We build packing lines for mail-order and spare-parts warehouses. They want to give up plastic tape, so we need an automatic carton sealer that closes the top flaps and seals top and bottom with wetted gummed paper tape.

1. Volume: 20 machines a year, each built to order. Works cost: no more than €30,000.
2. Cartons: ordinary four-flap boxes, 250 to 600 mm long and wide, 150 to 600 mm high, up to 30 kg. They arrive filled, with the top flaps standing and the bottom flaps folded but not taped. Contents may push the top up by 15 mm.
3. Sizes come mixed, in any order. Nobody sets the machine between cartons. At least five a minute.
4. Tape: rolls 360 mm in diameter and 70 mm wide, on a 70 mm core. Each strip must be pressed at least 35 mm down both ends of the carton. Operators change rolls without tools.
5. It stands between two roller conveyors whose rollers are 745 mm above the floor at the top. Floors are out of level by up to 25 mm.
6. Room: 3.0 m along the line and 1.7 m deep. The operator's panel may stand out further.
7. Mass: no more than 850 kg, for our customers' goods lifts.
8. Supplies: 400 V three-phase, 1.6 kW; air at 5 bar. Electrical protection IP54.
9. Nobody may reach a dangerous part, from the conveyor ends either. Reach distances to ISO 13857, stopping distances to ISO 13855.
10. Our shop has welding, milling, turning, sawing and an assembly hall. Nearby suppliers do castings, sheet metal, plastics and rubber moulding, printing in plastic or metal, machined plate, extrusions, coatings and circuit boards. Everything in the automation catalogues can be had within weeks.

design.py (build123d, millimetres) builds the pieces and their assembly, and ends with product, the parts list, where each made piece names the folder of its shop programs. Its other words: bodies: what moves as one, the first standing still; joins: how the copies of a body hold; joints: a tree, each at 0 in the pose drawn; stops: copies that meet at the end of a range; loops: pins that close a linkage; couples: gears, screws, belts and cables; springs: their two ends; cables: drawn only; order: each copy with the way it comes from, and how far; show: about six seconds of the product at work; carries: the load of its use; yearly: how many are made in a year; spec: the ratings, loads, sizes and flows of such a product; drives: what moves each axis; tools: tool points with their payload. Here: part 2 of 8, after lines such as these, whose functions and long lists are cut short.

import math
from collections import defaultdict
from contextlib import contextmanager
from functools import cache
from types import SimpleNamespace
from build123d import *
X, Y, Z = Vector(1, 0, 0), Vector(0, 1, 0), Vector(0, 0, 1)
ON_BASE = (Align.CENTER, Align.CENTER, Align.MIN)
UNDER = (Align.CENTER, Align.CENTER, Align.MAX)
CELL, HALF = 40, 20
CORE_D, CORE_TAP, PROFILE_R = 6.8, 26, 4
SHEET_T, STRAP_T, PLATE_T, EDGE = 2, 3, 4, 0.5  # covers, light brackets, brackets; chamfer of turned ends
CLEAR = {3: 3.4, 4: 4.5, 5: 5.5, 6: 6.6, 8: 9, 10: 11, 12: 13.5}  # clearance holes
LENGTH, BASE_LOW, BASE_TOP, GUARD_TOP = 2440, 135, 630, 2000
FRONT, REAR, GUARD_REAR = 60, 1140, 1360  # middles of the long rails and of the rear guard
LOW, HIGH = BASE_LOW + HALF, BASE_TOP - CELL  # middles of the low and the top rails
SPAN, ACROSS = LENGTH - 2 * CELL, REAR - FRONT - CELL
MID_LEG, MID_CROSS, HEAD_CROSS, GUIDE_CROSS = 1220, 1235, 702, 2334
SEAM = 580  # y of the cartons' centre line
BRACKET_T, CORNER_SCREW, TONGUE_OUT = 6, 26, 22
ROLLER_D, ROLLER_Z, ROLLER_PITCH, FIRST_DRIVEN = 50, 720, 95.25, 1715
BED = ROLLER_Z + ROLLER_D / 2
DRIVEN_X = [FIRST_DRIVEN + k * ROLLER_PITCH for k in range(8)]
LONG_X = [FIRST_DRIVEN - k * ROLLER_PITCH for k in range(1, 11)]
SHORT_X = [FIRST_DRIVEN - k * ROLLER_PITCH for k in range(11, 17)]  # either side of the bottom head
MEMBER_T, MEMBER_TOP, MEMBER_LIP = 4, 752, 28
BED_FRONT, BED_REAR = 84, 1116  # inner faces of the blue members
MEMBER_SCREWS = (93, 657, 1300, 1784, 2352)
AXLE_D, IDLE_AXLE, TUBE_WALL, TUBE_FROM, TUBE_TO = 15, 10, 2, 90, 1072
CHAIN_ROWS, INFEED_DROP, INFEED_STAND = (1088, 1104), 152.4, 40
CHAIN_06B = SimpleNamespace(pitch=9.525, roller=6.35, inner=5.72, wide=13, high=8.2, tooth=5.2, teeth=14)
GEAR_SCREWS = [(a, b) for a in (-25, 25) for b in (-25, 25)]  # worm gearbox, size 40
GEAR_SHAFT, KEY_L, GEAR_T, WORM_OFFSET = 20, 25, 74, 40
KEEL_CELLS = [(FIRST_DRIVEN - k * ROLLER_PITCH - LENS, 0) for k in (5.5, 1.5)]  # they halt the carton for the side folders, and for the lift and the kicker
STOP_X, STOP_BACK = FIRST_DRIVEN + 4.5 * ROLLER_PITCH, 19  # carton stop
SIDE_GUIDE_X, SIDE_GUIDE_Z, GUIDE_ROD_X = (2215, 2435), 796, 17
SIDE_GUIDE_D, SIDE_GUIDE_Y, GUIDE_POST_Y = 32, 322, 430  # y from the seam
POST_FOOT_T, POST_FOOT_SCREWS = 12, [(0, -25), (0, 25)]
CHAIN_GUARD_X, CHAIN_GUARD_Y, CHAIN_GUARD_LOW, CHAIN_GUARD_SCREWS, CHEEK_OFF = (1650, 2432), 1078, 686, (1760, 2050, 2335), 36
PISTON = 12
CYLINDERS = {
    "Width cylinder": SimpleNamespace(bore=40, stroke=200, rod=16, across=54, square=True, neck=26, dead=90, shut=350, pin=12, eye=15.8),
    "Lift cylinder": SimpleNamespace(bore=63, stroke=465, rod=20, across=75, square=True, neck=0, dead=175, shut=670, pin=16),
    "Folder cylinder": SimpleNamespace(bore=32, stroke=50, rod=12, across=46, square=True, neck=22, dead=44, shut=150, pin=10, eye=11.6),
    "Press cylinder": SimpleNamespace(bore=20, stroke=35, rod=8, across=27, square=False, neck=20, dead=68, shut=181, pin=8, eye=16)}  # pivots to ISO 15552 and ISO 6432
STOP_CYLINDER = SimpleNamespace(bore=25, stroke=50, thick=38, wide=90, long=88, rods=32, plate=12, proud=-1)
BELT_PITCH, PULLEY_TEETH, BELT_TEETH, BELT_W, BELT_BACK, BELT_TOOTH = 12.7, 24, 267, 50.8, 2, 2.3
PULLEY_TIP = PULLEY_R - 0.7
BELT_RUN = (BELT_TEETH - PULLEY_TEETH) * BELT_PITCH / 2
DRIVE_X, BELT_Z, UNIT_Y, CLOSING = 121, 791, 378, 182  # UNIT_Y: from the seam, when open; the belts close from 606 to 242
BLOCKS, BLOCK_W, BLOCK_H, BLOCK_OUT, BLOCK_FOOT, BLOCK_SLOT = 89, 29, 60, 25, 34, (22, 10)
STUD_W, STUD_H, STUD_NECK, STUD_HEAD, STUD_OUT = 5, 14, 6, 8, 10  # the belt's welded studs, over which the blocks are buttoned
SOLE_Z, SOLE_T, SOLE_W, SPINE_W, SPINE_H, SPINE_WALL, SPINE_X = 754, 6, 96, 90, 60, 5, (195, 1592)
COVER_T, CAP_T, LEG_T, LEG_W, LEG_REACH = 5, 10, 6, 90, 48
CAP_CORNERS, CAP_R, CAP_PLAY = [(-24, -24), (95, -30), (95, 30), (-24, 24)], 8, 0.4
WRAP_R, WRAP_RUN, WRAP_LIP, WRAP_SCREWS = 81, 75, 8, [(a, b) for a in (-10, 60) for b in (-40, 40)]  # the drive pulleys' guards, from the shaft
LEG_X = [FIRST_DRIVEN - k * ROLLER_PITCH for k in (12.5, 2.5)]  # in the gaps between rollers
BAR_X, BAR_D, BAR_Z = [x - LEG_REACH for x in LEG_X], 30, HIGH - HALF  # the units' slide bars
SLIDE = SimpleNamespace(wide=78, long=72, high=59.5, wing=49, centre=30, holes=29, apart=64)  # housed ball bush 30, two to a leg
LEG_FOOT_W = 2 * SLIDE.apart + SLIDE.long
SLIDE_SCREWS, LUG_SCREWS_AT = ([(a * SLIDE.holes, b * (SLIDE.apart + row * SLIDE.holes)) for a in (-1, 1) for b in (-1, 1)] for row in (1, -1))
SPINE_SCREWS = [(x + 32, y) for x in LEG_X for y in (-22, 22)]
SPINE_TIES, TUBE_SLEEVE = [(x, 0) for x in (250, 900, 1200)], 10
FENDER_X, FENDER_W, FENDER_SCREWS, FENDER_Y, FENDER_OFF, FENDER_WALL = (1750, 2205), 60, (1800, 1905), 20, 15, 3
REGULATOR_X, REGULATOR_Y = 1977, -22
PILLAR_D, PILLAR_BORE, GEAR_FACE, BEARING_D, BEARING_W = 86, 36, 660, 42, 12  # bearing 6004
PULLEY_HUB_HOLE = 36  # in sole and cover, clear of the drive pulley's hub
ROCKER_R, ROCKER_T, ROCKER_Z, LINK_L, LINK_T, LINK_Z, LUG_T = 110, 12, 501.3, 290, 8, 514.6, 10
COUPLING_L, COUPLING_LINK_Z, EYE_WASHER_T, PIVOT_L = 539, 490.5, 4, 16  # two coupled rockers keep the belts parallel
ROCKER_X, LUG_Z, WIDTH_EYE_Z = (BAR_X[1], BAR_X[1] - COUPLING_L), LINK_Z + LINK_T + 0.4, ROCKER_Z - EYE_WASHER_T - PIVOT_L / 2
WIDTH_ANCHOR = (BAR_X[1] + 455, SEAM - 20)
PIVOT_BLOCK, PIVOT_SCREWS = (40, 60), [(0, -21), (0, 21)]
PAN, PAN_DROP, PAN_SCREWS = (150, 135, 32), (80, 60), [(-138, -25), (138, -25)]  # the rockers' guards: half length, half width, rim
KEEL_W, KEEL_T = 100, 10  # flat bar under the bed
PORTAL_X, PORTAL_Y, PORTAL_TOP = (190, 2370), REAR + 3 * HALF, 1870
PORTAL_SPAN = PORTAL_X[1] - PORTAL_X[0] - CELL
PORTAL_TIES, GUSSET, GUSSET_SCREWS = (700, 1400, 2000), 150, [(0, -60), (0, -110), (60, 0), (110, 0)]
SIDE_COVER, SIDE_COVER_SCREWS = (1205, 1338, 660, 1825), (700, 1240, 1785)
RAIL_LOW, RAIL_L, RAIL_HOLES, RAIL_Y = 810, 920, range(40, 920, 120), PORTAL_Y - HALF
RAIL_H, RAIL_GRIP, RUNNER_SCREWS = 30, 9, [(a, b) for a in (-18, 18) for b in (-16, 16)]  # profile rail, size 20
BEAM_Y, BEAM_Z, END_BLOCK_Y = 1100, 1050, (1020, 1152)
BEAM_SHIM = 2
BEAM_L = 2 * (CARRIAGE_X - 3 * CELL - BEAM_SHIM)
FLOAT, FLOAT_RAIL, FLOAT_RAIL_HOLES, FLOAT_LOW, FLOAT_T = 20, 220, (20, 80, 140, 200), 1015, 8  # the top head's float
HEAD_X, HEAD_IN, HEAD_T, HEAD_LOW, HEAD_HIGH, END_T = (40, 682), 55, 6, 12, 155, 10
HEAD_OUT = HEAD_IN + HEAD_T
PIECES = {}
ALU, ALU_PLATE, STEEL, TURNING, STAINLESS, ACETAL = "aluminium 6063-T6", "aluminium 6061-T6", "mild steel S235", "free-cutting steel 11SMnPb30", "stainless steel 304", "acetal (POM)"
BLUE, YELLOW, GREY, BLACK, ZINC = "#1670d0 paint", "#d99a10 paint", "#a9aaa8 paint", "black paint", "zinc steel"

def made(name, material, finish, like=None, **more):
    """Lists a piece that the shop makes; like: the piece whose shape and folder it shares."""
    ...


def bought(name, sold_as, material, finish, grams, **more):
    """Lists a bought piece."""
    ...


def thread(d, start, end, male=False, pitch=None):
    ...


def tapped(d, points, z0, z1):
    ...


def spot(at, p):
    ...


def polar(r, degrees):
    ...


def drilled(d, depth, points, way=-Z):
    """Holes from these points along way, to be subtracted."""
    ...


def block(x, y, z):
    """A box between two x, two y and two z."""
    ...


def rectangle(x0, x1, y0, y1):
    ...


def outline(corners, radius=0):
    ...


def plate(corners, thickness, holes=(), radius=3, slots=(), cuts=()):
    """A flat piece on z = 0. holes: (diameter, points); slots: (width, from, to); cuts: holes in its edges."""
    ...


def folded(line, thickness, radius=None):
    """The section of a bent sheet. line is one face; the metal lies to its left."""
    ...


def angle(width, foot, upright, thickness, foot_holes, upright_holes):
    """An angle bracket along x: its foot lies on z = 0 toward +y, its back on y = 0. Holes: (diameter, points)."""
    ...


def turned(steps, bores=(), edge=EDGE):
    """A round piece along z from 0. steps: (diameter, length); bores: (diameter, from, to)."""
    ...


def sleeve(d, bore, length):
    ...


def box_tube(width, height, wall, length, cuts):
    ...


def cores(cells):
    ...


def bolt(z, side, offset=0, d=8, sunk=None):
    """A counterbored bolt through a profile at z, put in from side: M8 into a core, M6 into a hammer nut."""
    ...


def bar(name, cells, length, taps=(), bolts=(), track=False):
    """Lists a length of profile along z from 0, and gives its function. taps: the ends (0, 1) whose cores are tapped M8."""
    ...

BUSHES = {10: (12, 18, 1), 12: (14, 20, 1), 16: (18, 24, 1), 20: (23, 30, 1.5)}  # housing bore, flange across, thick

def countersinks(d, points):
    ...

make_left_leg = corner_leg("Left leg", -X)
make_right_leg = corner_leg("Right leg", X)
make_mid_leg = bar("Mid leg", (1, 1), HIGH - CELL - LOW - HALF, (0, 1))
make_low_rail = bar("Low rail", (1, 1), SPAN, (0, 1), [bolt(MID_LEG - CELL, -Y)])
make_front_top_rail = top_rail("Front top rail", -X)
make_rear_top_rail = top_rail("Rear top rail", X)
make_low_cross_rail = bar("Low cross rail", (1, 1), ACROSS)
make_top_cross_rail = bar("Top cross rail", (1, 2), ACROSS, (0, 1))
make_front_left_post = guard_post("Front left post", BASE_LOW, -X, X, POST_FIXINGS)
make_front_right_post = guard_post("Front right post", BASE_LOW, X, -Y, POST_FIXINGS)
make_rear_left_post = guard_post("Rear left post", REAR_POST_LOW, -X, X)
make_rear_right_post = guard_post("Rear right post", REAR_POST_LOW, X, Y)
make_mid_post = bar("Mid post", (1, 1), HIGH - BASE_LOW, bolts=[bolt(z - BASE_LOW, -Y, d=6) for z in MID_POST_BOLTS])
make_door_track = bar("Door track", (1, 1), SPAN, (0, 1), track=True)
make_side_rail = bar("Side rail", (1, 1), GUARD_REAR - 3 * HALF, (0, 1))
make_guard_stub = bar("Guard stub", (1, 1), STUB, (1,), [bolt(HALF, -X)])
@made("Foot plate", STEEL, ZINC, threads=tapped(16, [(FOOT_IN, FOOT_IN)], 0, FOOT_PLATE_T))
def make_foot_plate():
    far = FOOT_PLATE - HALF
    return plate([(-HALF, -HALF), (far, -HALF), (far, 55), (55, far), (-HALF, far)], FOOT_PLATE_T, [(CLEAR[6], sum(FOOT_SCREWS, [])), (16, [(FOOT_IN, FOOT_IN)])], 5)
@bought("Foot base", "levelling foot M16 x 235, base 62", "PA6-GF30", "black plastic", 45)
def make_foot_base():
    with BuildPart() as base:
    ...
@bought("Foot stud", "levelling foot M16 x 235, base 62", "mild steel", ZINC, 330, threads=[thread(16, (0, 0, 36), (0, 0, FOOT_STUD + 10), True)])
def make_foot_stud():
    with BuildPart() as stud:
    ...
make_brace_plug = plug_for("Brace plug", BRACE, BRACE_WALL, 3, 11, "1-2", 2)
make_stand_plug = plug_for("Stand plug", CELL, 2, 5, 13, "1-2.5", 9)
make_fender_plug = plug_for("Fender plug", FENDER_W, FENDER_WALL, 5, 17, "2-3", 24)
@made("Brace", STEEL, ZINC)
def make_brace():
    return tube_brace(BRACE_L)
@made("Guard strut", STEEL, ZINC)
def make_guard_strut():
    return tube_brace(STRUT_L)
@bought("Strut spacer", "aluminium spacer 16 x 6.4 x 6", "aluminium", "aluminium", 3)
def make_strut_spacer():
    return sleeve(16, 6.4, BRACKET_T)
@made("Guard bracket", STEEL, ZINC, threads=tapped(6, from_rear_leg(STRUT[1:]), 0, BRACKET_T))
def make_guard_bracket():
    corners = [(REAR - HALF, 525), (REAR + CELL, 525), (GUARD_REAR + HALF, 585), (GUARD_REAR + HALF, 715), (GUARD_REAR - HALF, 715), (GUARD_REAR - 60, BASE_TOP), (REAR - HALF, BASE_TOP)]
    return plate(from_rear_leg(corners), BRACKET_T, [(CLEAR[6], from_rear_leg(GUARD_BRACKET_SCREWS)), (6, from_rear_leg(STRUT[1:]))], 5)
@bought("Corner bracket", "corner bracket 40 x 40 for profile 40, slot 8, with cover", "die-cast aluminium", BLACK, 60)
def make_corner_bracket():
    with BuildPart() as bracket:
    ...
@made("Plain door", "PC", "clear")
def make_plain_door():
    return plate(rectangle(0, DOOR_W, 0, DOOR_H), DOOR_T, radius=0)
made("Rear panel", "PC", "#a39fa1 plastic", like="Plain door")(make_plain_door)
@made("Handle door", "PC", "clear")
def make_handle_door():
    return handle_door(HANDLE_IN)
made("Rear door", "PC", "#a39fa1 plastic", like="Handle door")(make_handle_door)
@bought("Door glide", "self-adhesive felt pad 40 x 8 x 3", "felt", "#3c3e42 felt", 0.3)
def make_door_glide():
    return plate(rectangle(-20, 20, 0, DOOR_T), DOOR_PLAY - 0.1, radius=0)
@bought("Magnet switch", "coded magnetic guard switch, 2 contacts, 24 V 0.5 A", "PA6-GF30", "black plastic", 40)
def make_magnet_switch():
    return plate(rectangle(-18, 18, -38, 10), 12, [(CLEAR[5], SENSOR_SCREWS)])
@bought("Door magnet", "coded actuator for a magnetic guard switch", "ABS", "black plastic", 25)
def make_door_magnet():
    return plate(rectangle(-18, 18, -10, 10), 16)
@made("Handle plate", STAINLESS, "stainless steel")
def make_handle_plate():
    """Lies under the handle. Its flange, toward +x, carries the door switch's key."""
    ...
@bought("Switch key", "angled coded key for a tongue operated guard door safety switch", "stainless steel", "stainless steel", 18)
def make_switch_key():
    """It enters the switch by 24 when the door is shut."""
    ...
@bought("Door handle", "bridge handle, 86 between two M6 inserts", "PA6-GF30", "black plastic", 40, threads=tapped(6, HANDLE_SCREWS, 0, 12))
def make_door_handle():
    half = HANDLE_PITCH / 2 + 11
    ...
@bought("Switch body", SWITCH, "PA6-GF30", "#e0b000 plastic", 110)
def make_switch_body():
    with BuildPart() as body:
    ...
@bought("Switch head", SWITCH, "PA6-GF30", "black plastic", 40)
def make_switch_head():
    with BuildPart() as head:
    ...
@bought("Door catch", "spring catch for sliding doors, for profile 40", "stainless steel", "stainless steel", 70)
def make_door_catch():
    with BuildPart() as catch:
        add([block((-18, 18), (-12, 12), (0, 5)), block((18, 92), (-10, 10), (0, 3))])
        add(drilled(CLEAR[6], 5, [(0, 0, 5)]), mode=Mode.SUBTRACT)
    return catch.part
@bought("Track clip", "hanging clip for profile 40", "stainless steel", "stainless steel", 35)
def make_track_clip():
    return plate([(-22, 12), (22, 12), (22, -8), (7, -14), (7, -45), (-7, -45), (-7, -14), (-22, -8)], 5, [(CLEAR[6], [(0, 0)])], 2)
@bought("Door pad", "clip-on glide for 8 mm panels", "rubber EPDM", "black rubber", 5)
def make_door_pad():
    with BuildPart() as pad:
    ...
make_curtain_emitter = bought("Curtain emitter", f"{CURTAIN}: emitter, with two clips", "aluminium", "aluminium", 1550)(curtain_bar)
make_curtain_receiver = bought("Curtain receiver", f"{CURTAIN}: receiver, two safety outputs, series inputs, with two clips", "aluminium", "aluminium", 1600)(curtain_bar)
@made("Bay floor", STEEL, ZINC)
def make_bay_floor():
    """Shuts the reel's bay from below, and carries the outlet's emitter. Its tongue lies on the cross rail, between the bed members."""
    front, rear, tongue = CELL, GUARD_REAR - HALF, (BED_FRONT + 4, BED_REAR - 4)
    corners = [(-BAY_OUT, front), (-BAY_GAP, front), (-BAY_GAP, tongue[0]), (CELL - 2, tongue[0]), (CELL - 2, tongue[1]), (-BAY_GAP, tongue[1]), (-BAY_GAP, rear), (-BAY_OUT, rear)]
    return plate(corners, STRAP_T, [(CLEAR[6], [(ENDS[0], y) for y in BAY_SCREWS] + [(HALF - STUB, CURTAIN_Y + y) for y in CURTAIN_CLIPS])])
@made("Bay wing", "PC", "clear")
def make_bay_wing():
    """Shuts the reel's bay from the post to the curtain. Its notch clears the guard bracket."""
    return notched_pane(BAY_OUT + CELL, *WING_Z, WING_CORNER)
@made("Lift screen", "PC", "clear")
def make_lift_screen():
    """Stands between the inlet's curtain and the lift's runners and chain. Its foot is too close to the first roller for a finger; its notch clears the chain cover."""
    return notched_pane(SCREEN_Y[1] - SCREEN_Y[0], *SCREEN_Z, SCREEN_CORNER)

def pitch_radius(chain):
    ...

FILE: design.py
def sprocket_outline(chain):
    """A tooth gap lies on +x."""
    r, seat_r = pitch_radius(chain), chain.roller / 2 + 0.2
    with BuildSketch() as wheel:
        Circle(r + 0.25 * chain.roller)
        with PolarLocations(r, chain.teeth):
            Circle(seat_r, mode=Mode.SUBTRACT)
            add(outline([(-0.45 * seat_r, -0.89 * seat_r), (seat_r, -1.6 * seat_r), (seat_r, 1.6 * seat_r), (-0.45 * seat_r, 0.89 * seat_r)]), mode=Mode.SUBTRACT)
    return wheel.sketch


def roller_chain(chain, run, phase):
    """A closed chain round two like sprockets, at the origin and at x = run. phase: the first roller, in pitches from the top of the first."""
    r, straight, wrap = pitch_radius(chain), run / chain.pitch, chain.teeth / 2
    rollers = []
    for k in range(round(2 * (straight + wrap))):
        back, s = divmod(k + phase, straight + wrap)
        x, y = polar(r, 90 - max(s - straight, 0) * 360 / chain.teeth)
        x += min(s, straight) * chain.pitch
        rollers.append((run - x, -y) if back else (x, y))
    with BuildPart() as loop:
        with BuildSketch(Plane.XY.offset(-chain.wide / 2), Plane.XY.offset(chain.inner / 2)):
            with Locations((run / 2, 0)):
                SlotCenterToCenter(run, 2 * r + chain.high)
                SlotCenterToCenter(run, 2 * r - chain.high, mode=Mode.SUBTRACT)
        extrude(amount=(chain.wide - chain.inner) / 2)
        add(drilled(chain.roller, chain.inner, [(*p, chain.inner / 2) for p in rollers]))
    return loop.part


def worm_gearmotor(motor_d, motor_l):
    """The output face is z = 0 and the shaft stands toward +z; the motor lies toward +x."""
    worm = Plane((0, -WORM_OFFSET, -GEAR_T / 2), x_dir=Y, z_dir=X)
    with BuildPart() as unit:
        add(block((-50, 50), (-71, 50), (-GEAR_T, 0)))
        fillet(unit.edges().filter_by(Axis.Z), 10)
        for start, d, length in ((50, 60, 12), (62, motor_d, 8), (70, motor_d - 20, motor_l - 55), (motor_l + 15, motor_d, 55)):
            with BuildSketch(worm.offset(start)):
                Circle(d / 2)
                if length == motor_l - 55:  # cooling ribs
                    with PolarLocations(d / 2, 20):
                        Rectangle(16, 3)
            extrude(amount=length)
        fillet(unit.edges().sort_by(Axis.X)[-1], 12)
        add(block((80, 150), (-WORM_OFFSET - 35, 35 - WORM_OFFSET), (-GEAR_T / 2 - motor_d / 2 - 28, -GEAR_T / 2 - motor_d / 4)))  # terminal box
        add(drilled(CLEAR[6], GEAR_T, [(*p, 0) for p in GEAR_SCREWS]) + drilled(GEAR_SHAFT + 0.06, 50, [(0, 0, 0)]) + drilled(28.1, 10.1, [(0, 0, -40)]), mode=Mode.SUBTRACT)
    return unit.part


def gear_shaft(length, key):
    with BuildPart() as shaft:
        add(drilled(GEAR_SHAFT, length + 50, [(0, 0, length)]) + drilled(28, 9.9, [(0, 0, -40.1)]))
        chamfer(shaft.edges().sort_by(Axis.Z)[-1], 1)
        add(block((GEAR_SHAFT / 2 - 3.5, GEAR_SHAFT), (-3, 3), (key - KEY_L / 2, key + KEY_L / 2)), mode=Mode.SUBTRACT)
    return shaft.part


@bought("Key", f"parallel key DIN6885 B 6 x 6 x {KEY_L}, steel C45", "steel C45", "steel", 7)
def make_key():
    return plate(rectangle(GEAR_SHAFT / 2 - 3.5, GEAR_SHAFT / 2 + 2.5, -3, 3), KEY_L, radius=0)


def keyed_bore(z0, z1):
    return drilled(GEAR_SHAFT + 0.03, z1 - z0, [(0, 0, z1)]) + [block((0, GEAR_SHAFT / 2 + 2.8), (-3.02, 3.02), (z0, z1))]


def air_barrel(c, measured=False):
    """Along +z from the rear pivot, or from its foot; the ports face +y. measured: a position transducer lies along +x."""
    cap = (c.dead - PISTON) / 2
    with BuildPart() as barrel:
        for z, long, across in ((0, c.stroke + c.dead, c.across - 4), (0, cap, c.across), (c.stroke + c.dead - cap, cap, c.across)):
            with BuildSketch(Plane.XY.offset(c.neck + z)):
                RectangleRounded(across, across, across / 7) if c.square else Circle(across / 2)
            extrude(amount=long)
        if c.neck:
            Cylinder(c.pin, c.eye, rotation=(0, 90, 0))
            Box(c.eye, 2 * c.pin, c.neck, align=ON_BASE)
            Cylinder(c.pin / 2 + 0.03, c.eye, rotation=(0, 90, 0), mode=Mode.SUBTRACT)
        add(drilled(11, c.across / 2 + 12, [(0, 0, z) for z in air_ports(c)], Y))
        if measured:
            add(block((0, c.across / 2 + 12), (-7, 7), (c.neck + cap - 10, c.neck + cap + c.stroke + PISTON + 10)))
        add(drilled(c.bore, c.stroke + PISTON, [(0, 0, c.neck + cap)], Z) + drilled(c.rod + 0.06, c.stroke + c.dead, [(0, 0, c.neck + cap)], Z), mode=Mode.SUBTRACT)
    return barrel.part


def air_ports(c):
    return c.neck + 8, c.neck + c.stroke + c.dead - 8


def air_rod(c):
    """Drawn fully in. It ends in an eye, or in a thread if the cylinder stands on its foot."""
    piston = c.neck + (c.dead - PISTON) / 2
    with BuildPart() as rod:
        add(drilled(c.bore - 0.1, PISTON, [(0, 0, piston)], Z) + drilled(c.rod, c.shut - piston - (c.pin if c.neck else 0) / 2, [(0, 0, piston)], Z))
        with Locations((0, 0, c.shut)):
            if c.neck:
                Cylinder(c.pin, c.eye, rotation=(0, 90, 0))
                Cylinder(c.pin / 2 + 0.03, 2 * c.rod + c.eye, rotation=(0, 90, 0), mode=Mode.SUBTRACT)
            else:
                Cylinder(c.pin / 2, 32, align=ON_BASE)
    return rod.part


TRANSDUCER = "position transducer 0-10 V"


def air_cylinder(kind, sold_as, grams, measured=False):
    c = CYLINDERS[kind]
    sold_as = f"{sold_as} {c.bore} x {c.stroke}, double acting, cushioned, with {TRANSDUCER if measured else 'reed switches'}, rear eye and rod eye {c.pin}"
    return (bought(kind + " barrel", sold_as, "aluminium", "aluminium", grams[0])(lambda: air_barrel(c, measured)),
            bought(kind + " rod", sold_as, "stainless steel", "chrome", grams[1])(lambda: air_rod(c)))


make_width_cylinder_barrel, make_width_cylinder_rod = air_cylinder("Width cylinder", "air cylinder", (1400, 550), True)
make_folder_cylinder_barrel, make_folder_cylinder_rod = air_cylinder("Folder cylinder", "compact air cylinder", (420, 150))
make_press_cylinder_barrel, make_press_cylinder_rod = air_cylinder("Press cylinder", "round air cylinder", (160, 80))


def guided_body(g, cuts):
    """A cylinder with two guide rods; its foot is z = 0 and it pushes toward +z."""
    with BuildPart() as body:
        add(block((-g.thick / 2, g.thick / 2), (-g.wide / 2, g.wide / 2), (0, g.long)))
        fillet(body.edges().filter_by(Axis.Z), 2)
        add(drilled(g.bore, g.stroke + PISTON, [(0, 0, 14)], Z) + drilled(10.06, g.long - 14, [(0, y, g.long) for y in (-g.rods, 0, g.rods)]) + cuts, mode=Mode.SUBTRACT)
    return body.part


def guided_slide(g, cuts):
    with BuildPart() as slide:
        add(block((-g.thick / 2 + 1, g.thick / 2 + g.proud), (-g.wide / 2, g.wide / 2), (g.long + 2, g.long + 2 + g.plate)))
        add(drilled(g.bore - 0.1, PISTON, [(0, 0, 14)], Z) + drilled(10, g.long - 13, [(0, y, g.long + 2) for y in (-g.rods, 0, g.rods)]))
        add(cuts, mode=Mode.SUBTRACT)
    return slide.part


# ---------------------------------------------------------------- roller bed
def bed_member(line, cuts):
    axles = drilled(CLEAR[8], 2 * MEMBER_T, [(x, line[2][0] - MEMBER_T, ROLLER_Z) for x in DRIVEN_X], Y) + drilled(CLEAR[6], 2 * MEMBER_T, [(x, line[2][0] - MEMBER_T, ROLLER_Z) for x in LONG_X + SHORT_X], Y)
    with BuildPart() as member:
        extrude(Plane.YZ * folded(line, MEMBER_T, MEMBER_T), amount=LENGTH)
        add(axles + cuts, mode=Mode.SUBTRACT)
    return member.part


@made("Front member", STEEL, BLUE)
def make_front_member():
    notches = [block(x, (0, CELL + 10), (HIGH, BASE_TOP + MEMBER_T)) for x in ((0, CELL + 2), (LENGTH - CELL - 2, LENGTH))]
    screws = drilled(CLEAR[6], MEMBER_T, [(x, CELL, HIGH + HALF) for x in MEMBER_SCREWS], -Y)
    return bed_member([(CELL, HIGH), (CELL, BASE_TOP), (BED_FRONT, BASE_TOP), (BED_FRONT, MEMBER_TOP), (BED_FRONT - MEMBER_LIP, MEMBER_TOP)], notches + screws)


CHAIN_GUARD_HOLES = [(x + 20, BED_REAR, CHAIN_GUARD_LOW - HALF) for x in CHAIN_GUARD_SCREWS]
CHAIN_COVER_HOLES = [(x, BED_REAR - 16) for x in CHAIN_GUARD_SCREWS]


@made("Rear member", STEEL, BLUE, threads=tapped(4, CHAIN_COVER_HOLES, MEMBER_TOP - MEMBER_T, MEMBER_TOP))
def make_rear_member():
    """Its lip covers the chains, and ends where the idle rollers drop in."""
    lip = MEMBER_TOP - MEMBER_T
    notch = block((0, CHAIN_GUARD_X[0]), (CHAIN_GUARD_Y, REAR), (lip - 2 * MEMBER_T, MEMBER_TOP))
    screws = drilled(CLEAR[6], MEMBER_T, [(x, REAR, BASE_TOP) for x in MEMBER_SCREWS], Z) + drilled(CLEAR[6], MEMBER_T, CHAIN_GUARD_HOLES, Y)
    screws += drilled(4, MEMBER_T, [(*p, lip) for p in CHAIN_COVER_HOLES], Z)
    return bed_member([(BED_REAR - MEMBER_LIP - MEMBER_T, lip), (BED_REAR, lip), (BED_REAR, BASE_TOP), (REAR + HALF, BASE_TOP)], screws + [notch])


@made("Chain guard", STEEL, BLUE)
def make_chain_guard():
    """Shuts the rollers' chains in from below and from the inlet."""
    start, end, y, low = FIRST_DRIVEN + CHEEK_OFF, CHAIN_GUARD_X[1], CHAIN_GUARD_Y, CHAIN_GUARD_LOW
    with BuildPart() as guard:
        extrude(Plane.YZ.offset(start) * folded([(BED_REAR, low - 32), (BED_REAR, low + SHEET_T), (y, low + SHEET_T)], SHEET_T), amount=end - 8 - start)
        extrude(Plane.XZ.offset(6 - BED_REAR) * folded([(end - 8, low), (end, low), (end, MEMBER_TOP - MEMBER_T - 2)], SHEET_T), amount=BED_REAR - y - 9)
        add(drilled(CLEAR[6], SHEET_T, CHAIN_GUARD_HOLES, -Y), mode=Mode.SUBTRACT)
    return guard.part


@made("Chain cover", STEEL, BLUE)
def make_chain_cover():
    """Drops over the rollers' hubs, between the bed and the chains."""
    (start, end), y, low, top = CHAIN_GUARD_X, CHAIN_GUARD_Y, CHAIN_GUARD_LOW + SHEET_T + 1, MEMBER_TOP + SHEET_T
    with BuildPart() as cover:
        extrude(Plane.YZ.offset(start) * folded([(BED_REAR - 6, top), (y, top), (y, low)], SHEET_T), amount=end - start)
        add([block((x - 17, x + 17), (y, y + SHEET_T), (low, ROLLER_Z + 17)) for x in DRIVEN_X] + drilled(CLEAR[4], SHEET_T, [(*p, top) for p in CHAIN_COVER_HOLES]), mode=Mode.SUBTRACT)
    return cover.part


@made("Chain cheek", STEEL, BLACK)
def make_chain_cheek():
    """One stands on each side of the infeed chain."""
    half = CHAIN_GUARD_LOW - 1 - HIGH - HALF
    with BuildPart() as cheek:
        add([angle(36, 32, INFEED_STAND - 1, SHEET_T, (CLEAR[6], [(0, HALF)]), (0, [])), block((-half, half), (0, SHEET_T), (5, INFEED_STAND - 1))])
    return cheek.part


CHAIN_FLOOR_SCREWS = [(-HALF, 0), (HALF, 0)]


@made("Chain floor", STEEL, BLACK)
def make_chain_floor():
    """Hangs under the rear rail, and closes the infeed chain's case."""
    with BuildPart() as floor:
        extrude(Plane.YZ * folded([(-15, 0), (HALF, 0), (HALF, HALF), (HALF + INFEED_STAND - 1, HALF)], SHEET_T), amount=CHEEK_OFF - 3, both=True)
        add(drilled(CLEAR[6], SHEET_T, [(*p, 0) for p in CHAIN_FLOOR_SCREWS], Z), mode=Mode.SUBTRACT)
    return floor.part


def idle_roller(name, length, grams, stub=False):
    """length: between the walls that carry it. Its axle is screwed to them; a stub at the far end lies in a notch of the bottom head."""
    sold_as = f"conveyor roller {ROLLER_D} x {length}, ball bearings, axle {IDLE_AXLE}, tapped M6 at {'one end' if stub else 'both ends'}"
    ends, taps = 8, [(0, 15)] + [(length - 15, length)] * (not stub)

    def tube():
        with BuildPart() as roller:
            add(drilled(ROLLER_D, length - 2 * ends, [(0, 0, ends)], Z))
            chamfer(roller.edges().filter_by(GeomType.CIRCLE), 1.5)
            add(drilled(IDLE_AXLE + 0.06, length, [(0, 0, 0)], Z) + drilled(ROLLER_D - 3, length - 70, [(0, 0, 35)], Z), mode=Mode.SUBTRACT)
        return roller.part

    def axle():
        with BuildPart() as rod:
            add(drilled(IDLE_AXLE, length + HEAD_T * stub, [(0, 0, 0)], Z) + drilled(14, ends - 0.2, [(0, 0, 0)], Z) + drilled(14, ends - 0.2 - stub, [(0, 0, length - ends + 0.2)], Z))
            add([hole for start, end in taps for hole in drilled(6, end - start, [(0, 0, start)], Z)], mode=Mode.SUBTRACT)
        return rod.part
    return (bought(name + " roller", sold_as, "galvanised steel", "#55565a paint", grams[0])(tube),
            bought(name + " axle", sold_as, "mild steel", "blackened steel", grams[1], threads=[thread(6, (0, 0, start), (0, 0, end)) for start, end in taps])(axle))


make_long_roller, make_long_axle = idle_roller("Long", BED_REAR - BED_FRONT, (1950, 650))
make_front_short_roller, make_front_short_axle = idle_roller("Front short", SEAM - HEAD_OUT - BED_FRONT, (870, 280), True)
make_rear_short_roller, make_rear_short_axle = idle_roller("Rear short", BED_REAR - SEAM - HEAD_OUT, (940, 300), True)


@made("Roller tube", STEEL, "chrome")
def make_roller_tube():
    return sleeve(ROLLER_D, ROLLER_D - 2 * TUBE_WALL, TUBE_TO - TUBE_FROM)


def tapped_rod(d, length, m, deep):
    return turned([(d, length)], [(m, 0, deep), (m, length - deep, length)], edge=0)


@made("Roller axle", STEEL, ZINC)
def make_roller_axle():
    return tapped_rod(AXLE_D, BED_REAR - BED_FRONT, 8, 20)


CARTRIDGE, SPROCKET_HEAD = "bearing cartridge for tube 50 x 2, axle 15, sealed", "double sprocket head 06B, 14 teeth, for tube 50 x 2, axle 15, sealed bearings"
TUBE_BORE, HEAD_L = ROLLER_D - 2 * TUBE_WALL, BED_REAR - TUBE_TO


@bought("Cartridge shell", CARTRIDGE, "PA6", "black plastic", 45)
def make_cartridge_shell():
    return turned([(ROLLER_D, 2), (TUBE_BORE + 0.06, 20)], [(22.06, 0, 22), (26.1, 4, 16)])


@bought("Cartridge ring", CARTRIDGE, "bearing steel", "steel", 40)
def make_cartridge_ring():
    return turned([(22, TUBE_FROM - BED_FRONT + 2.1), (26, 11.8), (22, 6)], [(AXLE_D + 0.03, 0, 30)], edge=0)


@bought("Sprocket head", SPROCKET_HEAD, "steel", "blackened steel", 260)
def make_sprocket_head():
    """The tube's end lies on z = 0."""
    with BuildPart() as head:
        add(drilled(TUBE_BORE + 0.06, 20, [(0, 0, 0)]) + drilled(ROLLER_D, 4, [(0, 0, 0)], Z) + drilled(32, HEAD_L - 4, [(0, 0, 0)], Z))
        for row in CHAIN_ROWS:
            extrude(Plane.XY.offset(row - TUBE_TO) * sprocket_outline(CHAIN_06B), amount=CHAIN_06B.tooth / 2, both=True)
        add(drilled(22.06, HEAD_L + 20, [(0, 0, HEAD_L)]) + drilled(26.1, 12, [(0, 0, 0)]), mode=Mode.SUBTRACT)
    return head.part


@bought("Sprocket head ring", SPROCKET_HEAD, "bearing steel", "steel", 90)
def make_sprocket_head_ring():
    return turned([(22, 8.1), (26, 11.8), (22, HEAD_L + 0.1)], [(AXLE_D + 0.03, 0, HEAD_L + 20)], edge=0)


@bought("Roller chain", "roller chain 06B-1, simplex, 34 pitches", "steel", "blackened steel", 135)
def make_roller_chain():
    return roller_chain(CHAIN_06B, ROLLER_PITCH, 0)


@bought("Infeed chain", "roller chain 06B-1, simplex, 46 pitches", "steel", "blackened steel", 180)
def make_infeed_chain():
    return roller_chain(CHAIN_06B, INFEED_DROP, 0.5)


INFEED_GEAR, BELT_GEAR = "worm gear motor 400 V three-phase, 0.18 kW, 140 rpm", "worm gear motor 400 V three-phase, 0.37 kW, 78 rpm, 32 N m, with spring brake 3.5 N m"
INFEED_FACE = REAR - HALF - INFEED_STAND - BRACKET_T
INFEED_SPROCKET = CHAIN_ROWS[1] - INFEED_FACE
INFEED_FIXINGS = [(x, HIGH + z - ROLLER_Z + INFEED_DROP) for x in (64, 104) for z in (-HALF, HALF)]


@bought("Infeed gearmotor", INFEED_GEAR, "aluminium", "#3c3e42 paint", 6400)
def make_infeed_gearmotor():
    return worm_gearmotor(112, 165)


@bought("Infeed shaft", INFEED_GEAR, "steel C45", "steel", 260)
def make_infeed_shaft():
    return gear_shaft(INFEED_SPROCKET + 6, INFEED_SPROCKET - 11)


@bought("Infeed sprocket", "sprocket 06B-1, 14 teeth, bore 20, keyway 6, with set screw", "steel C45", "blackened steel", 130, threads=[thread(5, (0, -10, -17), (0, -16, -17))])
def make_infeed_sprocket():
    with BuildPart() as wheel:
        extrude(Rot(Z=90) * sprocket_outline(CHAIN_06B), amount=CHAIN_06B.tooth / 2, both=True)
        add(drilled(32, 25, [(0, 0, 0)]))
        add(keyed_bore(-25, 3) + drilled(5, 16, [(0, 0, -17)], -Y), mode=Mode.SUBTRACT)
    return wheel.part


@made("Infeed plate", STEEL, ZINC, threads=tapped(6, GEAR_SCREWS, 0, BRACKET_T))
def make_infeed_plate():
    half, top = CHEEK_OFF - 1, CHAIN_GUARD_LOW - 1 - ROLLER_Z + INFEED_DROP
    return plate([(-half, -40), (117, -40), (117, 56), (half, 56), (half, top), (-half, top)], BRACKET_T, [(CLEAR[6], INFEED_FIXINGS), (6, GEAR_SCREWS), (50, [(0, 0)])], 6)


@made("Long spacer", STEEL, ZINC)
def make_long_spacer():
    return sleeve(16, 8, INFEED_STAND)


KEEL_SCREWS = [(x, y) for x in (HEAD_CROSS, MID_CROSS, GUIDE_CROSS) for y in (-25, 25)]
STOP_SCREWS, STOP_BLADE_SCREWS = [(0, -25), (0, 25)], [(-7, -16), (-7, 16)]
KEEL_PINS = [(x, 0) for x in ROCKER_X] + [(WIDTH_ANCHOR[0], SEAM - WIDTH_ANCHOR[1])]
KEEL_TAPS = KEEL_CELLS + [(x + a, b) for x in ROCKER_X for a, b in PAN_SCREWS]
STOP_UNIT = f"guided air cylinder {STOP_CYLINDER.bore} x {STOP_CYLINDER.stroke}, with reed switches"
STOP_TOP = HIGH - CELL + STOP_CYLINDER.long + 2 + STOP_CYLINDER.plate


@made("Keel", STEEL, BLACK, threads=tapped(6, KEEL_TAPS, 0, KEEL_T))
def make_keel():
    holes = [(CLEAR[6], KEEL_SCREWS + [(STOP_X + x, y) for x, y in STOP_SCREWS]), (CLEAR[8], [(x + a, y + b) for x, y in KEEL_PINS for a, b in PIVOT_SCREWS]), (6, KEEL_TAPS)]
    return plate(rectangle(HEAD_CROSS - 18, GUIDE_CROSS + HALF, -KEEL_W / 2, KEEL_W / 2), KEEL_T, holes, 5)


@bought("Stop cylinder", STOP_UNIT, "aluminium", "aluminium", 900, threads=tapped(6, STOP_SCREWS, 0, 12))
def make_stop_cylinder():
    return guided_body(STOP_CYLINDER, drilled(6, 12, [(*p, 0) for p in STOP_SCREWS], Z))


@bought("Stop slide", STOP_UNIT, "steel", "steel", 480, threads=tapped(6, STOP_BLADE_SCREWS, STOP_CYLINDER.long + 2, STOP_CYLINDER.long + 2 + STOP_CYLINDER.plate))
def make_stop_slide():
    return guided_slide(STOP_CYLINDER, drilled(6, STOP_CYLINDER.plate, [(*p, STOP_CYLINDER.long + 2) for p in STOP_BLADE_SCREWS], Z))


@made("Stop blade", STEEL, ZINC)
def make_stop_blade():
    return angle(240, 38, BED - 5 - STOP_TOP, PLATE_T, (CLEAR[6], [(y, STOP_BACK - x) for x, y in STOP_BLADE_SCREWS]), (0, []))


GUIDE_POST = [(8, 9), (6.2, 2.5), (16, SIDE_GUIDE_Z + 32 - BASE_TOP - POST_FOOT_T)]  # thread, relief, shank
GUIDE_ROD = [(8, 16), (6.2, 2.5), (12, GUIDE_POST_Y - SIDE_GUIDE_Y + 20)]


@made("Post foot", STEEL, ZINC, threads=tapped(8, [(0, 0)], 0, POST_FOOT_T))
def make_post_foot():
    return plate(rectangle(-18, 18, -38, 38), POST_FOOT_T, [(CLEAR[6], POST_FOOT_SCREWS), (8, [(0, 0)])], 4)


@made("Guide post", TURNING, ZINC, threads=[thread(8, (0, 0, 0), (0, 0, 9), True)])
def make_guide_post():
    with BuildPart() as post:
        add(turned(GUIDE_POST))
        add(drilled(5, 16, [(-8, 0, 40)], X), mode=Mode.SUBTRACT)  # for a tommy bar
    return post.part


@bought("Cross clamp", "cross clamp for rods 16 and 12, with its screws", "PA6-GF30", "black plastic", 70)
def make_cross_clamp():
    with BuildPart() as clamp:
        add(block((-14, 30), (-16, 16), (-16, 16)))
        fillet(clamp.edges(), 3)
        add(drilled(14, 14, [(GUIDE_ROD_X, 0, 16)], Z))
        add(drilled(16, 32, [(0, 0, 16)]) + drilled(12, 32, [(GUIDE_ROD_X, -16, 0)], Y), mode=Mode.SUBTRACT)
    return clamp.part


@made("Guide rod", TURNING, ZINC, threads=[thread(8, (0, 0, 0), (0, 0, 16), True)])
def make_guide_rod():
    return turned(GUIDE_ROD)


@made("Side guide", ACETAL, "#9a9c9e plastic", threads=[thread(8, (0, -16, GUIDE_CROSS + GUIDE_ROD_X - SIDE_GUIDE_X[0]), (0, 6, GUIDE_CROSS + GUIDE_ROD_X - SIDE_GUIDE_X[0]))])
def make_side_guide():
    with BuildPart() as guide:
        Cylinder(SIDE_GUIDE_D / 2, SIDE_GUIDE_X[1] - SIDE_GUIDE_X[0], align=ON_BASE)
        add(drilled(8, 22, [(0, -16, GUIDE_CROSS + GUIDE_ROD_X - SIDE_GUIDE_X[0])], Y), mode=Mode.SUBTRACT)
    return guide.part


# ---------------------------------------------------------------- side belts and width setting
IDLER_X, SOLE_TOP = DRIVE_X + BELT_RUN, SOLE_Z + SOLE_T
COVER_Z, LEG_FOOT = SOLE_TOP + SPINE_H, BAR_Z + SLIDE.centre
PILLAR_SCREWS = [(DRIVE_X + x, y) for x, y in GEAR_SCREWS]
IDLER_SLOT = [(13, (IDLER_X - 8, 0), (IDLER_X + 8, 0))]
FENDER_HOLES = [(x, y) for x in FENDER_SCREWS for y in (-FENDER_Y, FENDER_Y)]
REGULATOR_SCREWS = [(REGULATOR_X + 26, REGULATOR_Y + y) for y in (-11, 11)]
COVER_CAP, LUG_SCREWS = [(DRIVE_X + 60, y) for y in (-16, 16)], [(IDLER_X - 52, y) for y in (-16, 16)]
COVER_WRAP = [(DRIVE_X + x, y) for x, y in WRAP_SCREWS]


@made("Width bar", "hardened shaft steel", "chrome")
def make_width_bar():
    return tapped_rod(BAR_D, ACROSS, 8, 20)


SLIDE_HOLES = [(a * SLIDE.holes, b * SLIDE.holes) for a in (-1, 1) for b in (-1, 1)]


@bought("Slide block", "housed linear ball bush 30, block 78 x 72 x 59.5, 1570 N", "aluminium", "aluminium", 735, threads=tapped(8, SLIDE_HOLES, 0, 18))
def make_slide_block():
    """Its seat is z = 0."""
    half = [(SLIDE.wide / 2, 0), (SLIDE.wide / 2, SLIDE.wing), (20, SLIDE.wing), (16, SLIDE.high)]
    with BuildPart() as slide:
        extrude(Plane.XZ * outline(half + [(-x, z) for x, z in half[::-1]]), amount=SLIDE.long / 2, both=True)
        holes = [(*p, 0) for p in SLIDE_HOLES]
        add(drilled(BAR_D + 0.04, SLIDE.long, [(0, -SLIDE.long / 2, SLIDE.centre)], Y) + drilled(7, SLIDE.high, holes, Z) + drilled(8, 18, holes, Z), mode=Mode.SUBTRACT)
    return slide.part


@bought("Stop collar", "set collar DIN 705 A 30 x 45 x 16", "steel", "blackened steel", 105, threads=[thread(6, (0, 15, 8), (0, 22.5, 8))])
def make_stop_collar():
    with BuildPart() as collar:
        add(turned([(45, 16)], [(BAR_D + 0.04, 0, 16)]))
        add(drilled(6, 25, [(0, 0, 8)], Y), mode=Mode.SUBTRACT)
    return collar.part


LUG_FIXINGS, LUG_PINS = [(x + a, b) for x in BAR_X for a, b in LUG_SCREWS_AT], [(x, 0) for x in ROCKER_X]


@made("Lug plate", STEEL, ZINC, threads=tapped(6, LUG_FIXINGS, 0, LUG_T) + tapped(8, LUG_PINS, 0, LUG_T))
def make_lug_plate():
    """Joins a belt unit's two legs under the slide bars; both of the unit's links pull on it."""
    first, last = BAR_X
    half = [(first - 39, 45), (first + 39, 45), (first + 59, 25), (last - 59, 25), (last - 39, 45), (last + 39, 45)]
    return plate(half + [(x, -y) for x, y in half[::-1]], LUG_T, [(6, LUG_FIXINGS), (8, LUG_PINS)], 5)


@made("Lug spacer", STEEL, ZINC)
def make_lug_spacer():
    return sleeve(12, 7, LEG_FOOT - SLIDE.wing - LUG_Z - LUG_T)


ROCKER_PINS, EYE_PIN = [(0, ROCKER_R), (0, -ROCKER_R), (-ROCKER_R, 0)], (ROCKER_R, 0)


@made("Rocker", STEEL, YELLOW, threads=tapped(8, ROCKER_PINS, 0, ROCKER_T) + tapped(10, [EYE_PIN], 0, ROCKER_T))
def make_rocker():
    end = ROCKER_R + 16
    corners = [tuple(spot(Rot(Z=a), p))[:2] for a in range(0, 360, 90) for p in ((end, -16), (end, 16), (26, 26))]
    return plate(corners, ROCKER_T, [(8, ROCKER_PINS), (10, [EYE_PIN]), (BUSHES[12][0], [(0, 0)])], 12)


def link_plate(length):
    return plate(rectangle(-15, length + 15, -15, 15), LINK_T, [(BUSHES[10][0], [(0, 0), (length, 0)])], 12)


@made("Width link", STEEL, ZINC)
def make_width_link():
    return link_plate(LINK_L)


@made("Coupling link", STEEL, ZINC)
def make_coupling_link():
    return link_plate(COUPLING_L)


def pivot_block(name, face):
    """Hangs from the keel, on z = 0, down to face; a shoulder screw stands on it."""
    high = round(HIGH - CELL - KEEL_T - face, 1)
    deep, (wide, long) = high if high < 30 else 20, PIVOT_BLOCK

    def make():
        return plate(rectangle(-wide / 2, wide / 2, -long / 2, long / 2), high, radius=0, cuts=drilled(8, deep, [(*p, 0) for p in PIVOT_SCREWS], Z) + drilled(10, deep, [(0, 0, high)]))
    return made(name, STEEL, ZINC, threads=tapped(8, PIVOT_SCREWS, 0, deep) + tapped(10, [(0, 0)], high - deep, high))(make)

ROCKER_SEAT, ANCHOR_SEAT = ROCKER_Z - 1.3 + PIVOT_L, WIDTH_EYE_Z + PIVOT_L / 2
make_rocker_block, make_anchor_block = pivot_block("Rocker block", ROCKER_SEAT), pivot_block("Anchor block", ANCHOR_SEAT)


@bought("Eye washer", f"hardened washer DIN 6340 10.5 x 28 x {EYE_WASHER_T}", "steel C45", "blackened steel", 16)
def make_eye_washer():
    return sleeve(28, 10.5, EYE_WASHER_T)


@made("Rocker pan", STEEL, BLACK)
def make_rocker_pan():
    """Keeps hands out of a rocker and its links. Its inside is z = 0, and z points down."""
    long, wide, rim = PAN
    with BuildPart() as guard:
        extrude(Plane.YZ * folded([(-wide, -rim), (-wide, 0), (wide, 0), (wide, -rim)], SHEET_T), amount=long, both=True)
        add(drilled(CLEAR[6], SHEET_T, [(*p, 0) for p in PAN_SCREWS], Z), mode=Mode.SUBTRACT)
    return guard.part


@made("Long pan post", STEEL, ZINC)
def make_long_pan_post():
    return sleeve(12, 7, PAN_DROP[0])


@made("Short pan post", STEEL, ZINC)
def make_short_pan_post():
    return sleeve(12, 7, PAN_DROP[1])


@made("Unit leg", STEEL, ZINC, threads=tapped(6, [(SPINE_SCREWS[0][0] - LEG_X[0], y) for _, y in SPINE_SCREWS[:2]], SOLE_Z - LEG_FOOT - LEG_T, SOLE_Z - LEG_FOOT))
def make_unit_leg():
    """Its web rises through the gap between two rollers."""
    top = SOLE_Z - LEG_FOOT - LEG_T
    half = [(LEG_FOOT_W / 2 + 4, 0), (LEG_FOOT_W / 2 + 4, 45), (LEG_W / 2, top - 40), (LEG_W / 2, top + LEG_T)]
    with BuildPart() as leg:
        extrude(Plane.XZ * folded([(-LEG_REACH - 40, 0), (LEG_T / 2, 0), (LEG_T / 2, top), (48, top)], LEG_T), amount=LEG_FOOT_W, both=True)
        extrude(Plane.YZ * outline(half + [(-y, z) for y, z in half[::-1]]), amount=LEG_FOOT_W, both=True, mode=Mode.INTERSECT)
        for d, points in ((8, SLIDE_SCREWS), (6, LUG_SCREWS_AT)):
            add(drilled(CLEAR[d], LEG_T, [(x - LEG_REACH, y, LEG_T) for x, y in points]), mode=Mode.SUBTRACT)
        add(drilled(6, LEG_T, [(x - LEG_X[0], y, top) for x, y in SPINE_SCREWS[:2]], Z), mode=Mode.SUBTRACT)
    return leg.part


@made("Sole", STEEL, "#b9bcbe paint", threads=tapped(6, FENDER_HOLES, 0, SOLE_T) + tapped(5, SPINE_TIES + REGULATOR_SCREWS, 0, SOLE_T))
def make_sole():
    holes = [(CLEAR[6], SPINE_SCREWS + PILLAR_SCREWS), (6, FENDER_HOLES), (5, SPINE_TIES + REGULATOR_SCREWS), (PULLEY_HUB_HOLE, [(DRIVE_X, 0)])]
    return plate(rectangle(DRIVE_X - 45, REGULATOR_X + 45, -SOLE_W / 2, SOLE_W / 2), SOLE_T, holes, 12, IDLER_SLOT, countersinks(6, [(*p, SOLE_T) for p in PILLAR_SCREWS]))


@made("Spine", STEEL, ZINC)
def make_spine():
    """The belt runs along its sides."""
    return box_tube(SPINE_W, SPINE_H, SPINE_WALL, SPINE_X[1] - SPINE_X[0], drilled(TUBE_SLEEVE + 0.3, SPINE_H, [(y, SPINE_H / 2, x - SPINE_X[0]) for x, y in SPINE_SCREWS + SPINE_TIES], -Y))


@made("Belt cover", STEEL, "#6d6e70 paint", threads=tapped(5, LUG_SCREWS + COVER_CAP + COVER_WRAP, 0, COVER_T))
def make_belt_cover():
    holes = [(CLEAR[6], SPINE_SCREWS), (CLEAR[5], SPINE_TIES), (PULLEY_HUB_HOLE, [(DRIVE_X, 0)]), (5, LUG_SCREWS + COVER_CAP + COVER_WRAP)]
    return plate(rectangle(DRIVE_X - 45, IDLER_X + 45, -SOLE_W / 2, SOLE_W / 2), COVER_T, holes, 20, IDLER_SLOT)


@made("Pillar", ALU_PLATE, "aluminium", threads=tapped(6, GEAR_SCREWS, 0, 18) + tapped(6, GEAR_SCREWS, SOLE_Z - GEAR_FACE - 18, SOLE_Z - GEAR_FACE))
def make_pillar():
    high = SOLE_Z - GEAR_FACE
    with BuildPart() as pillar:
        add(turned([(PILLAR_D, high)], [(PILLAR_BORE, 0, high), (BEARING_D, high - BEARING_W, high)], 1))
        add(drilled(6, 18, [(*p, 0) for p in GEAR_SCREWS], Z) + drilled(6, 18, [(*p, high) for p in GEAR_SCREWS]), mode=Mode.SUBTRACT)
    return pillar.part


PIECES["Bearing outer ring"] = PIECES["Bearing inner ring"] = {"bought": "BEARING 6004"}


@cache
def make_bearing_outer_ring():
    return turned([(BEARING_D, BEARING_W)], [(27.1, 0, BEARING_W)], 0.3)


@cache
def make_bearing_inner_ring():
    return sleeve(27, GEAR_SHAFT, BEARING_W)


@bought("Belt gearmotor", BELT_GEAR, "aluminium", "#3c3e42 paint", 9900)
def make_belt_gearmotor():
    return worm_gearmotor(125, 225)  # its brake stops the belt before a hand gets from the curtain to the pulley


@bought("Belt shaft", BELT_GEAR, "steel C45", "steel", 620)
def make_belt_shaft():
    return gear_shaft(COVER_Z + COVER_T + CAP_T + 4 - GEAR_FACE, BELT_Z - GEAR_FACE)


def toothed_pulley(cuts):
    """Type H, ISO 5294; a groove lies on +y."""
    with BuildPart() as pulley:
        with BuildSketch():
            Circle(PULLEY_TIP)
            with PolarLocations(PULLEY_TIP, PULLEY_TEETH, 90):
                add(outline([(-BELT_TOOTH - 0.4, -2.6), (0.2, -3.7), (0.2, 3.7), (-BELT_TOOTH - 0.4, 2.6)]), mode=Mode.SUBTRACT)
        extrude(amount=BELT_W / 2 + 2, both=True)
        add(drilled(2 * PULLEY_TIP + 8, 1.8, [(0, 0, BELT_W / 2 + 2), (0, 0, -BELT_W / 2 - 0.2)]))  # flanges
        add(drilled(34, SPINE_H - 0.6, [(0, 0, SOLE_TOP + 0.3 - BELT_Z)], Z))
        add(cuts, mode=Mode.SUBTRACT)
    return pulley.part


IDLER = "timing idler 24 H 200 on sealed bearings, bore 12"


@made("Pulley spacer", STEEL, ZINC)
def make_pulley_spacer():
    """Carries the drive pulley on the bearing's inner ring."""
    return sleeve(25, 21, SOLE_T + 0.3)


@bought("Drive pulley", "timing pulley 24 H 200, bore 20, keyway 6", "aluminium", "aluminium", 950)
def make_drive_pulley():
    return toothed_pulley(keyed_bore(-SPINE_H, SPINE_H))


@bought("Idler pulley", IDLER, "aluminium", "aluminium", 950)
def make_idler_pulley():
    return toothed_pulley(drilled(22.06, 2 * SPINE_H, [(0, 0, SPINE_H)]) + drilled(28.1, 40.2, [(0, 0, SOLE_TOP + SPINE_H / 2 + 20.1 - BELT_Z)]))


@bought("Idler sleeve", IDLER, "bearing steel", "steel", 210)
def make_idler_sleeve():
    return turned([(22, SPINE_H / 2 - 20), (28, 40), (22, SPINE_H / 2 - 20)], [(12.2, 0, SPINE_H)], edge=0)


@bought("Toothed belt", f"endless timing belt H 200, {BELT_TEETH} teeth, steel cord, with {BLOCKS} welded mushroom profiles", "polyurethane", "#77787a plastic", 830)
def make_toothed_belt():
    tooth = (-3.1, 0), (-2.1, -BELT_TOOTH), (2.1, -BELT_TOOTH), (3.1, 0)
    with BuildPart() as belt:
        with BuildSketch():
            with Locations((BELT_RUN / 2, 0)):
                SlotCenterToCenter(BELT_RUN, 2 * (PULLEY_TIP + BELT_BACK))
            add(outline([tuple(spot(on_belt(k, PULLEY_TIP), p))[:2] for k in range(BELT_TEETH) for p in tooth]), mode=Mode.SUBTRACT)
        extrude(amount=BELT_W / 2, both=True)
        half = [(STUD_W / 2, -0.5), (STUD_W / 2, STUD_NECK), (STUD_HEAD / 2, STUD_NECK), (STUD_HEAD / 2, STUD_NECK + 1), (STUD_W / 2 - 0.5, STUD_OUT)]
        stud = extrude(outline(half + [(-x, y) for x, y in half[::-1]]), amount=STUD_H / 2, both=True, mode=Mode.PRIVATE)
        add([at * stud for at in block_places()])
    return belt.part


def block_places():
    return [on_belt(k * BELT_TEETH / BLOCKS, PULLEY_TIP + BELT_BACK) for k in range(BLOCKS)]


def on_belt(tooth, radius):
    """The place so many teeth on from the drive pulley's +y side; its y points outward."""
    straight = BELT_RUN / BELT_PITCH
    back, s = divmod(tooth, BELT_TEETH / 2)
    place = Pos(min(s, straight) * BELT_PITCH, 0) * Rot(Z=-max(s - straight, 0) * 360 / PULLEY_TEETH) * Pos(0, radius)
    return Pos(BELT_RUN, 0) * Rot(Z=180) * place if back else place


@made("Grip block", "rubber NBR", "#d9d7d2 rubber")
def make_grip_block():
    """A fishtail on its foot at y = 0, pulled from the mould along y. Only its stud holds it, so its foot lifts freely round a pulley."""
    foot, high = BLOCK_FOOT / 2, BLOCK_H / 2
    half = [(0, foot), (8, foot), (BLOCK_OUT - 3, high), (BLOCK_OUT, high - 4), (BLOCK_OUT - 9, 8)]
    with BuildPart() as piece:
        extrude(Plane.YZ * outline(half + [(y, -z) for y, z in half[::-1]], 1.2), amount=BLOCK_W / 2, both=True)
        add(block_pin(BLOCK_OUT), mode=Mode.SUBTRACT)
    return piece.part


def block_pin(to):
    """The hollow of a grip block: a neck for the stud, and a slot for its head."""
    with BuildPart() as pin:
        with BuildSketch(Plane.XZ):
            Rectangle(STUD_W + 0.04, STUD_H + 0.04)
        extrude(amount=-STUD_NECK)
        with BuildSketch(Plane.XZ.offset(-STUD_NECK)):
            SlotOverall(*BLOCK_SLOT, rotation=90)
        extrude(amount=STUD_NECK - to)
    return pin.part


@made("Shaft cap", STEEL, "blackened steel")
def make_shaft_cap():
    return plate(CAP_CORNERS, CAP_T, [(BUSHES[20][0], [(0, 0)]), (CLEAR[5], [(x - DRIVE_X, y) for x, y in COVER_CAP])], CAP_R)


@made("Rear pulley guard", "PET", "clear")
def make_rear_pulley_guard():
    """Lies on the belt cover, round the shaft cap. Three skirts wrap the blocks where they fan out and shut again; the last ends behind the gripping face, at -y."""
    flat = WRAP_R - STRAP_T
    knee = flat * math.tan(math.radians(45 / 2))
    skirts = (90, -WRAP_RUN, flat), (180, -flat, knee), (225, -knee, WRAP_LIP)  # the way it faces, from, to
    corners = [(WRAP_RUN, flat)] + [tuple(spot(Rot(Z=way), (flat, end)))[:2] for way, _, end in skirts]
    section = Plane.XZ * folded([(flat - STRAP_T, 0), (WRAP_R, 0), (WRAP_R, SOLE_Z - COVER_Z - COVER_T)], STRAP_T, STRAP_T)
    with BuildPart() as guard:
        with BuildSketch():
            add(outline(corners + [(WRAP_RUN, corners[-1][1])]))
            add(outline([(x + math.copysign(CAP_PLAY, x), y + math.copysign(CAP_PLAY, y)) for x, y in CAP_CORNERS], CAP_R), mode=Mode.SUBTRACT)
            with Locations(*WRAP_SCREWS):
                Circle(CLEAR[5] / 2, mode=Mode.SUBTRACT)
        extrude(amount=STRAP_T)
        for way, start, end in skirts:
            extrude(Rot(Z=way) * Pos(Y=(start + end) / 2) * section, amount=(end - start) / 2 - 1, both=True)
    return guard.part


@made("Front pulley guard", "PET", "clear")
def make_front_pulley_guard():
    with BuildPart() as guard:
        add(make_rear_pulley_guard())
        mirror(about=Plane.XZ, mode=Mode.REPLACE)
    return guard.part


@made("Tension block", STEEL, "blackened steel")
def make_tension_block():
    return plate(rectangle(-22, 30, -22, 22), CAP_T, [(13, [(0, 0)])], 4)


@made("Tension lug", STEEL, "blackened steel", threads=[thread(6, (-10, 0, CAP_T / 2), (10, 0, CAP_T / 2))])
def make_tension_lug():
    return plate(rectangle(-10, 10, -26, 26), CAP_T, [(CLEAR[5], [(0, y) for _, y in LUG_SCREWS])], 3, cuts=drilled(6, 20, [(-10, 0, CAP_T / 2)], X))


@made("Fender", STAINLESS, "stainless steel")
def make_fender():
    screws_at = [(-FENDER_OFF, FENDER_W / 2, x - FENDER_X[0]) for x in FENDER_SCREWS]
    return box_tube(FENDER_W, FENDER_W, FENDER_WALL, FENDER_X[1] - FENDER_X[0], drilled(TUBE_SLEEVE + 0.3, FENDER_W, screws_at, -Y))


@made("Tube sleeve", STAINLESS, "stainless steel")
def make_tube_sleeve():
    """Keeps a screw from crushing the spine or the fender."""
    return sleeve(TUBE_SLEEVE, 7, SPINE_H)


@bought("Regulator", "air pressure regulator with return check valve, push-in 6, gauge port M10x1, 0.5 to 8 bar", "zinc", "#3c3e42 paint", 230, threads=[thread(10, (0, -18, 28), (0, -9, 28), pitch=1)])
def make_regulator():
    with BuildPart() as body:
        add([block((0, 34), (-17, 17), (0, 5)), block((-18, 18), (-18, 18), (0, 46))] + drilled(26, 36, [(-18, 0, 31)], -X) + drilled(12, 10, [(18, y, 31) for y in (-8, 8)], X))
        add(drilled(CLEAR[5], 5, [(x - REGULATOR_X, y - REGULATOR_Y, 5) for x, y in REGULATOR_SCREWS]) + drilled(10, 9, [(0, -18, 28)], Y), mode=Mode.SUBTRACT)
    return body.part


@bought("Gauge", "pressure gauge 40, 0 to 10 bar, back entry M10x1", "steel", "white paint", 60, threads=[thread(10, (0, 0, 0), (0, 0, -7), True, 1)])
def make_gauge():
    with BuildPart() as gauge:
        Cylinder(20, 20, align=ON_BASE)
        Cylinder(5, 7, align=UNDER)
        add(drilled(35, 2, [(0, 0, 20)]), mode=Mode.SUBTRACT)
    return gauge.part


# ---------------------------------------------------------------- lift
def portal_post(name, outside):
    rails = [bolt(z - BASE_LOW, outside, y) for z in (LOW, PORTAL_TOP - HALF) for y in (-HALF, HALF)]
    return bar(name, (1, 2), PORTAL_TOP - BASE_LOW, bolts=rails + [bolt(HIGH + z - BASE_LOW, Y, d=6) for z in (-HALF, HALF)])


BEAM_BOLTS = [bolt(BEAM_Y + y - END_BLOCK_Y[0], X, z, sunk=0) for y, z in cores((2, 2))]
make_left_portal_post = portal_post("Left portal post", -X)
make_right_portal_post = portal_post("Right portal post", X)
make_portal_top_rail = bar("Portal top rail", (2, 1), PORTAL_SPAN, (0, 1))
make_portal_bottom_rail = bar("Portal bottom rail", (2, 1), PORTAL_SPAN, (0, 1), [bolt(x - PORTAL_X[0] - HALF, X, d=6) for x in PORTAL_TIES])
make_beam = bar("Beam", (2, 2), BEAM_L, (0, 1))
make_wide_end_block = bar("Wide end block", (2, 4), END_BLOCK_Y[1] - END_BLOCK_Y[0], (1,), BEAM_BOLTS)
make_narrow_end_block = bar("Narrow end block", (1, 3), END_BLOCK_Y[1] - END_BLOCK_Y[0], (), BEAM_BOLTS)


@made("Beam shim", STAINLESS, "stainless steel")
def make_beam_shim():
    """Its thickness is chosen on assembly, so that the runners meet both rails without strain."""
    return plate(rectangle(-CELL, CELL, -CELL, CELL), BEAM_SHIM, [(CLEAR[8], cores((2, 2)))], PROFILE_R)


@made("Gusset", STEEL, BLACK)
def make_gusset():
    return plate([(-HALF, HALF), (-HALF, -GUSSET), (HALF, -GUSSET), (GUSSET, -HALF), (GUSSET, HALF)], PLATE_T, [(CLEAR[6], GUSSET_SCREWS)])


@made("Side cover", STEEL, BLUE)
def make_side_cover():
    return plate(rectangle(*SIDE_COVER), STRAP_T, [(CLEAR[6], [(PORTAL_Y + HALF, z) for z in SIDE_COVER_SCREWS])])


def rail_section(play=0):
    half = [(10 + play, 0), (10 + play, 7 + play), (8 + play, 9), (8 + play, 11), (10 + play, 13 - play), (10 + play, 17.5 + play)]
    return Plane.YZ * outline(half + [(-y, z) for y, z in half[::-1]])


def profile_rail(length, holes):
    with BuildPart() as rail:
        extrude(rail_section(), amount=length)
        add(drilled(6, 17.5, [(x, 0, 17.5) for x in holes]) + drilled(9.5, 17.5 - RAIL_GRIP, [(x, 0, 17.5) for x in holes]), mode=Mode.SUBTRACT)
    return rail.part


@bought("Lift rail", f"profile rail 20 x {RAIL_L}", "bearing steel", "steel", 2030)
def make_lift_rail():
    return profile_rail(RAIL_L, RAIL_HOLES)


@bought("Float rail", f"profile rail 20 x {FLOAT_RAIL}", "bearing steel", "steel", 350)
def make_float_rail():
    return profile_rail(FLOAT_RAIL, FLOAT_RAIL_HOLES)


@bought("Runner", "runner block for profile rail 20, sealed", "bearing steel", "steel", 300, threads=tapped(5, RUNNER_SCREWS, RAIL_H - 8, RAIL_H))
def make_runner():
    with BuildPart() as runner:
        add([block((-25.5, 25.5), (-22, 22), (4.6, RAIL_H)), block((-38.75, 38.75), (-21, 21), (4.6, RAIL_H - 1))])
        extrude(rail_section(0.04), amount=40, both=True, mode=Mode.SUBTRACT)
        add(drilled(5, 8, [(*p, RAIL_H) for p in RUNNER_SCREWS]), mode=Mode.SUBTRACT)
    return runner.part
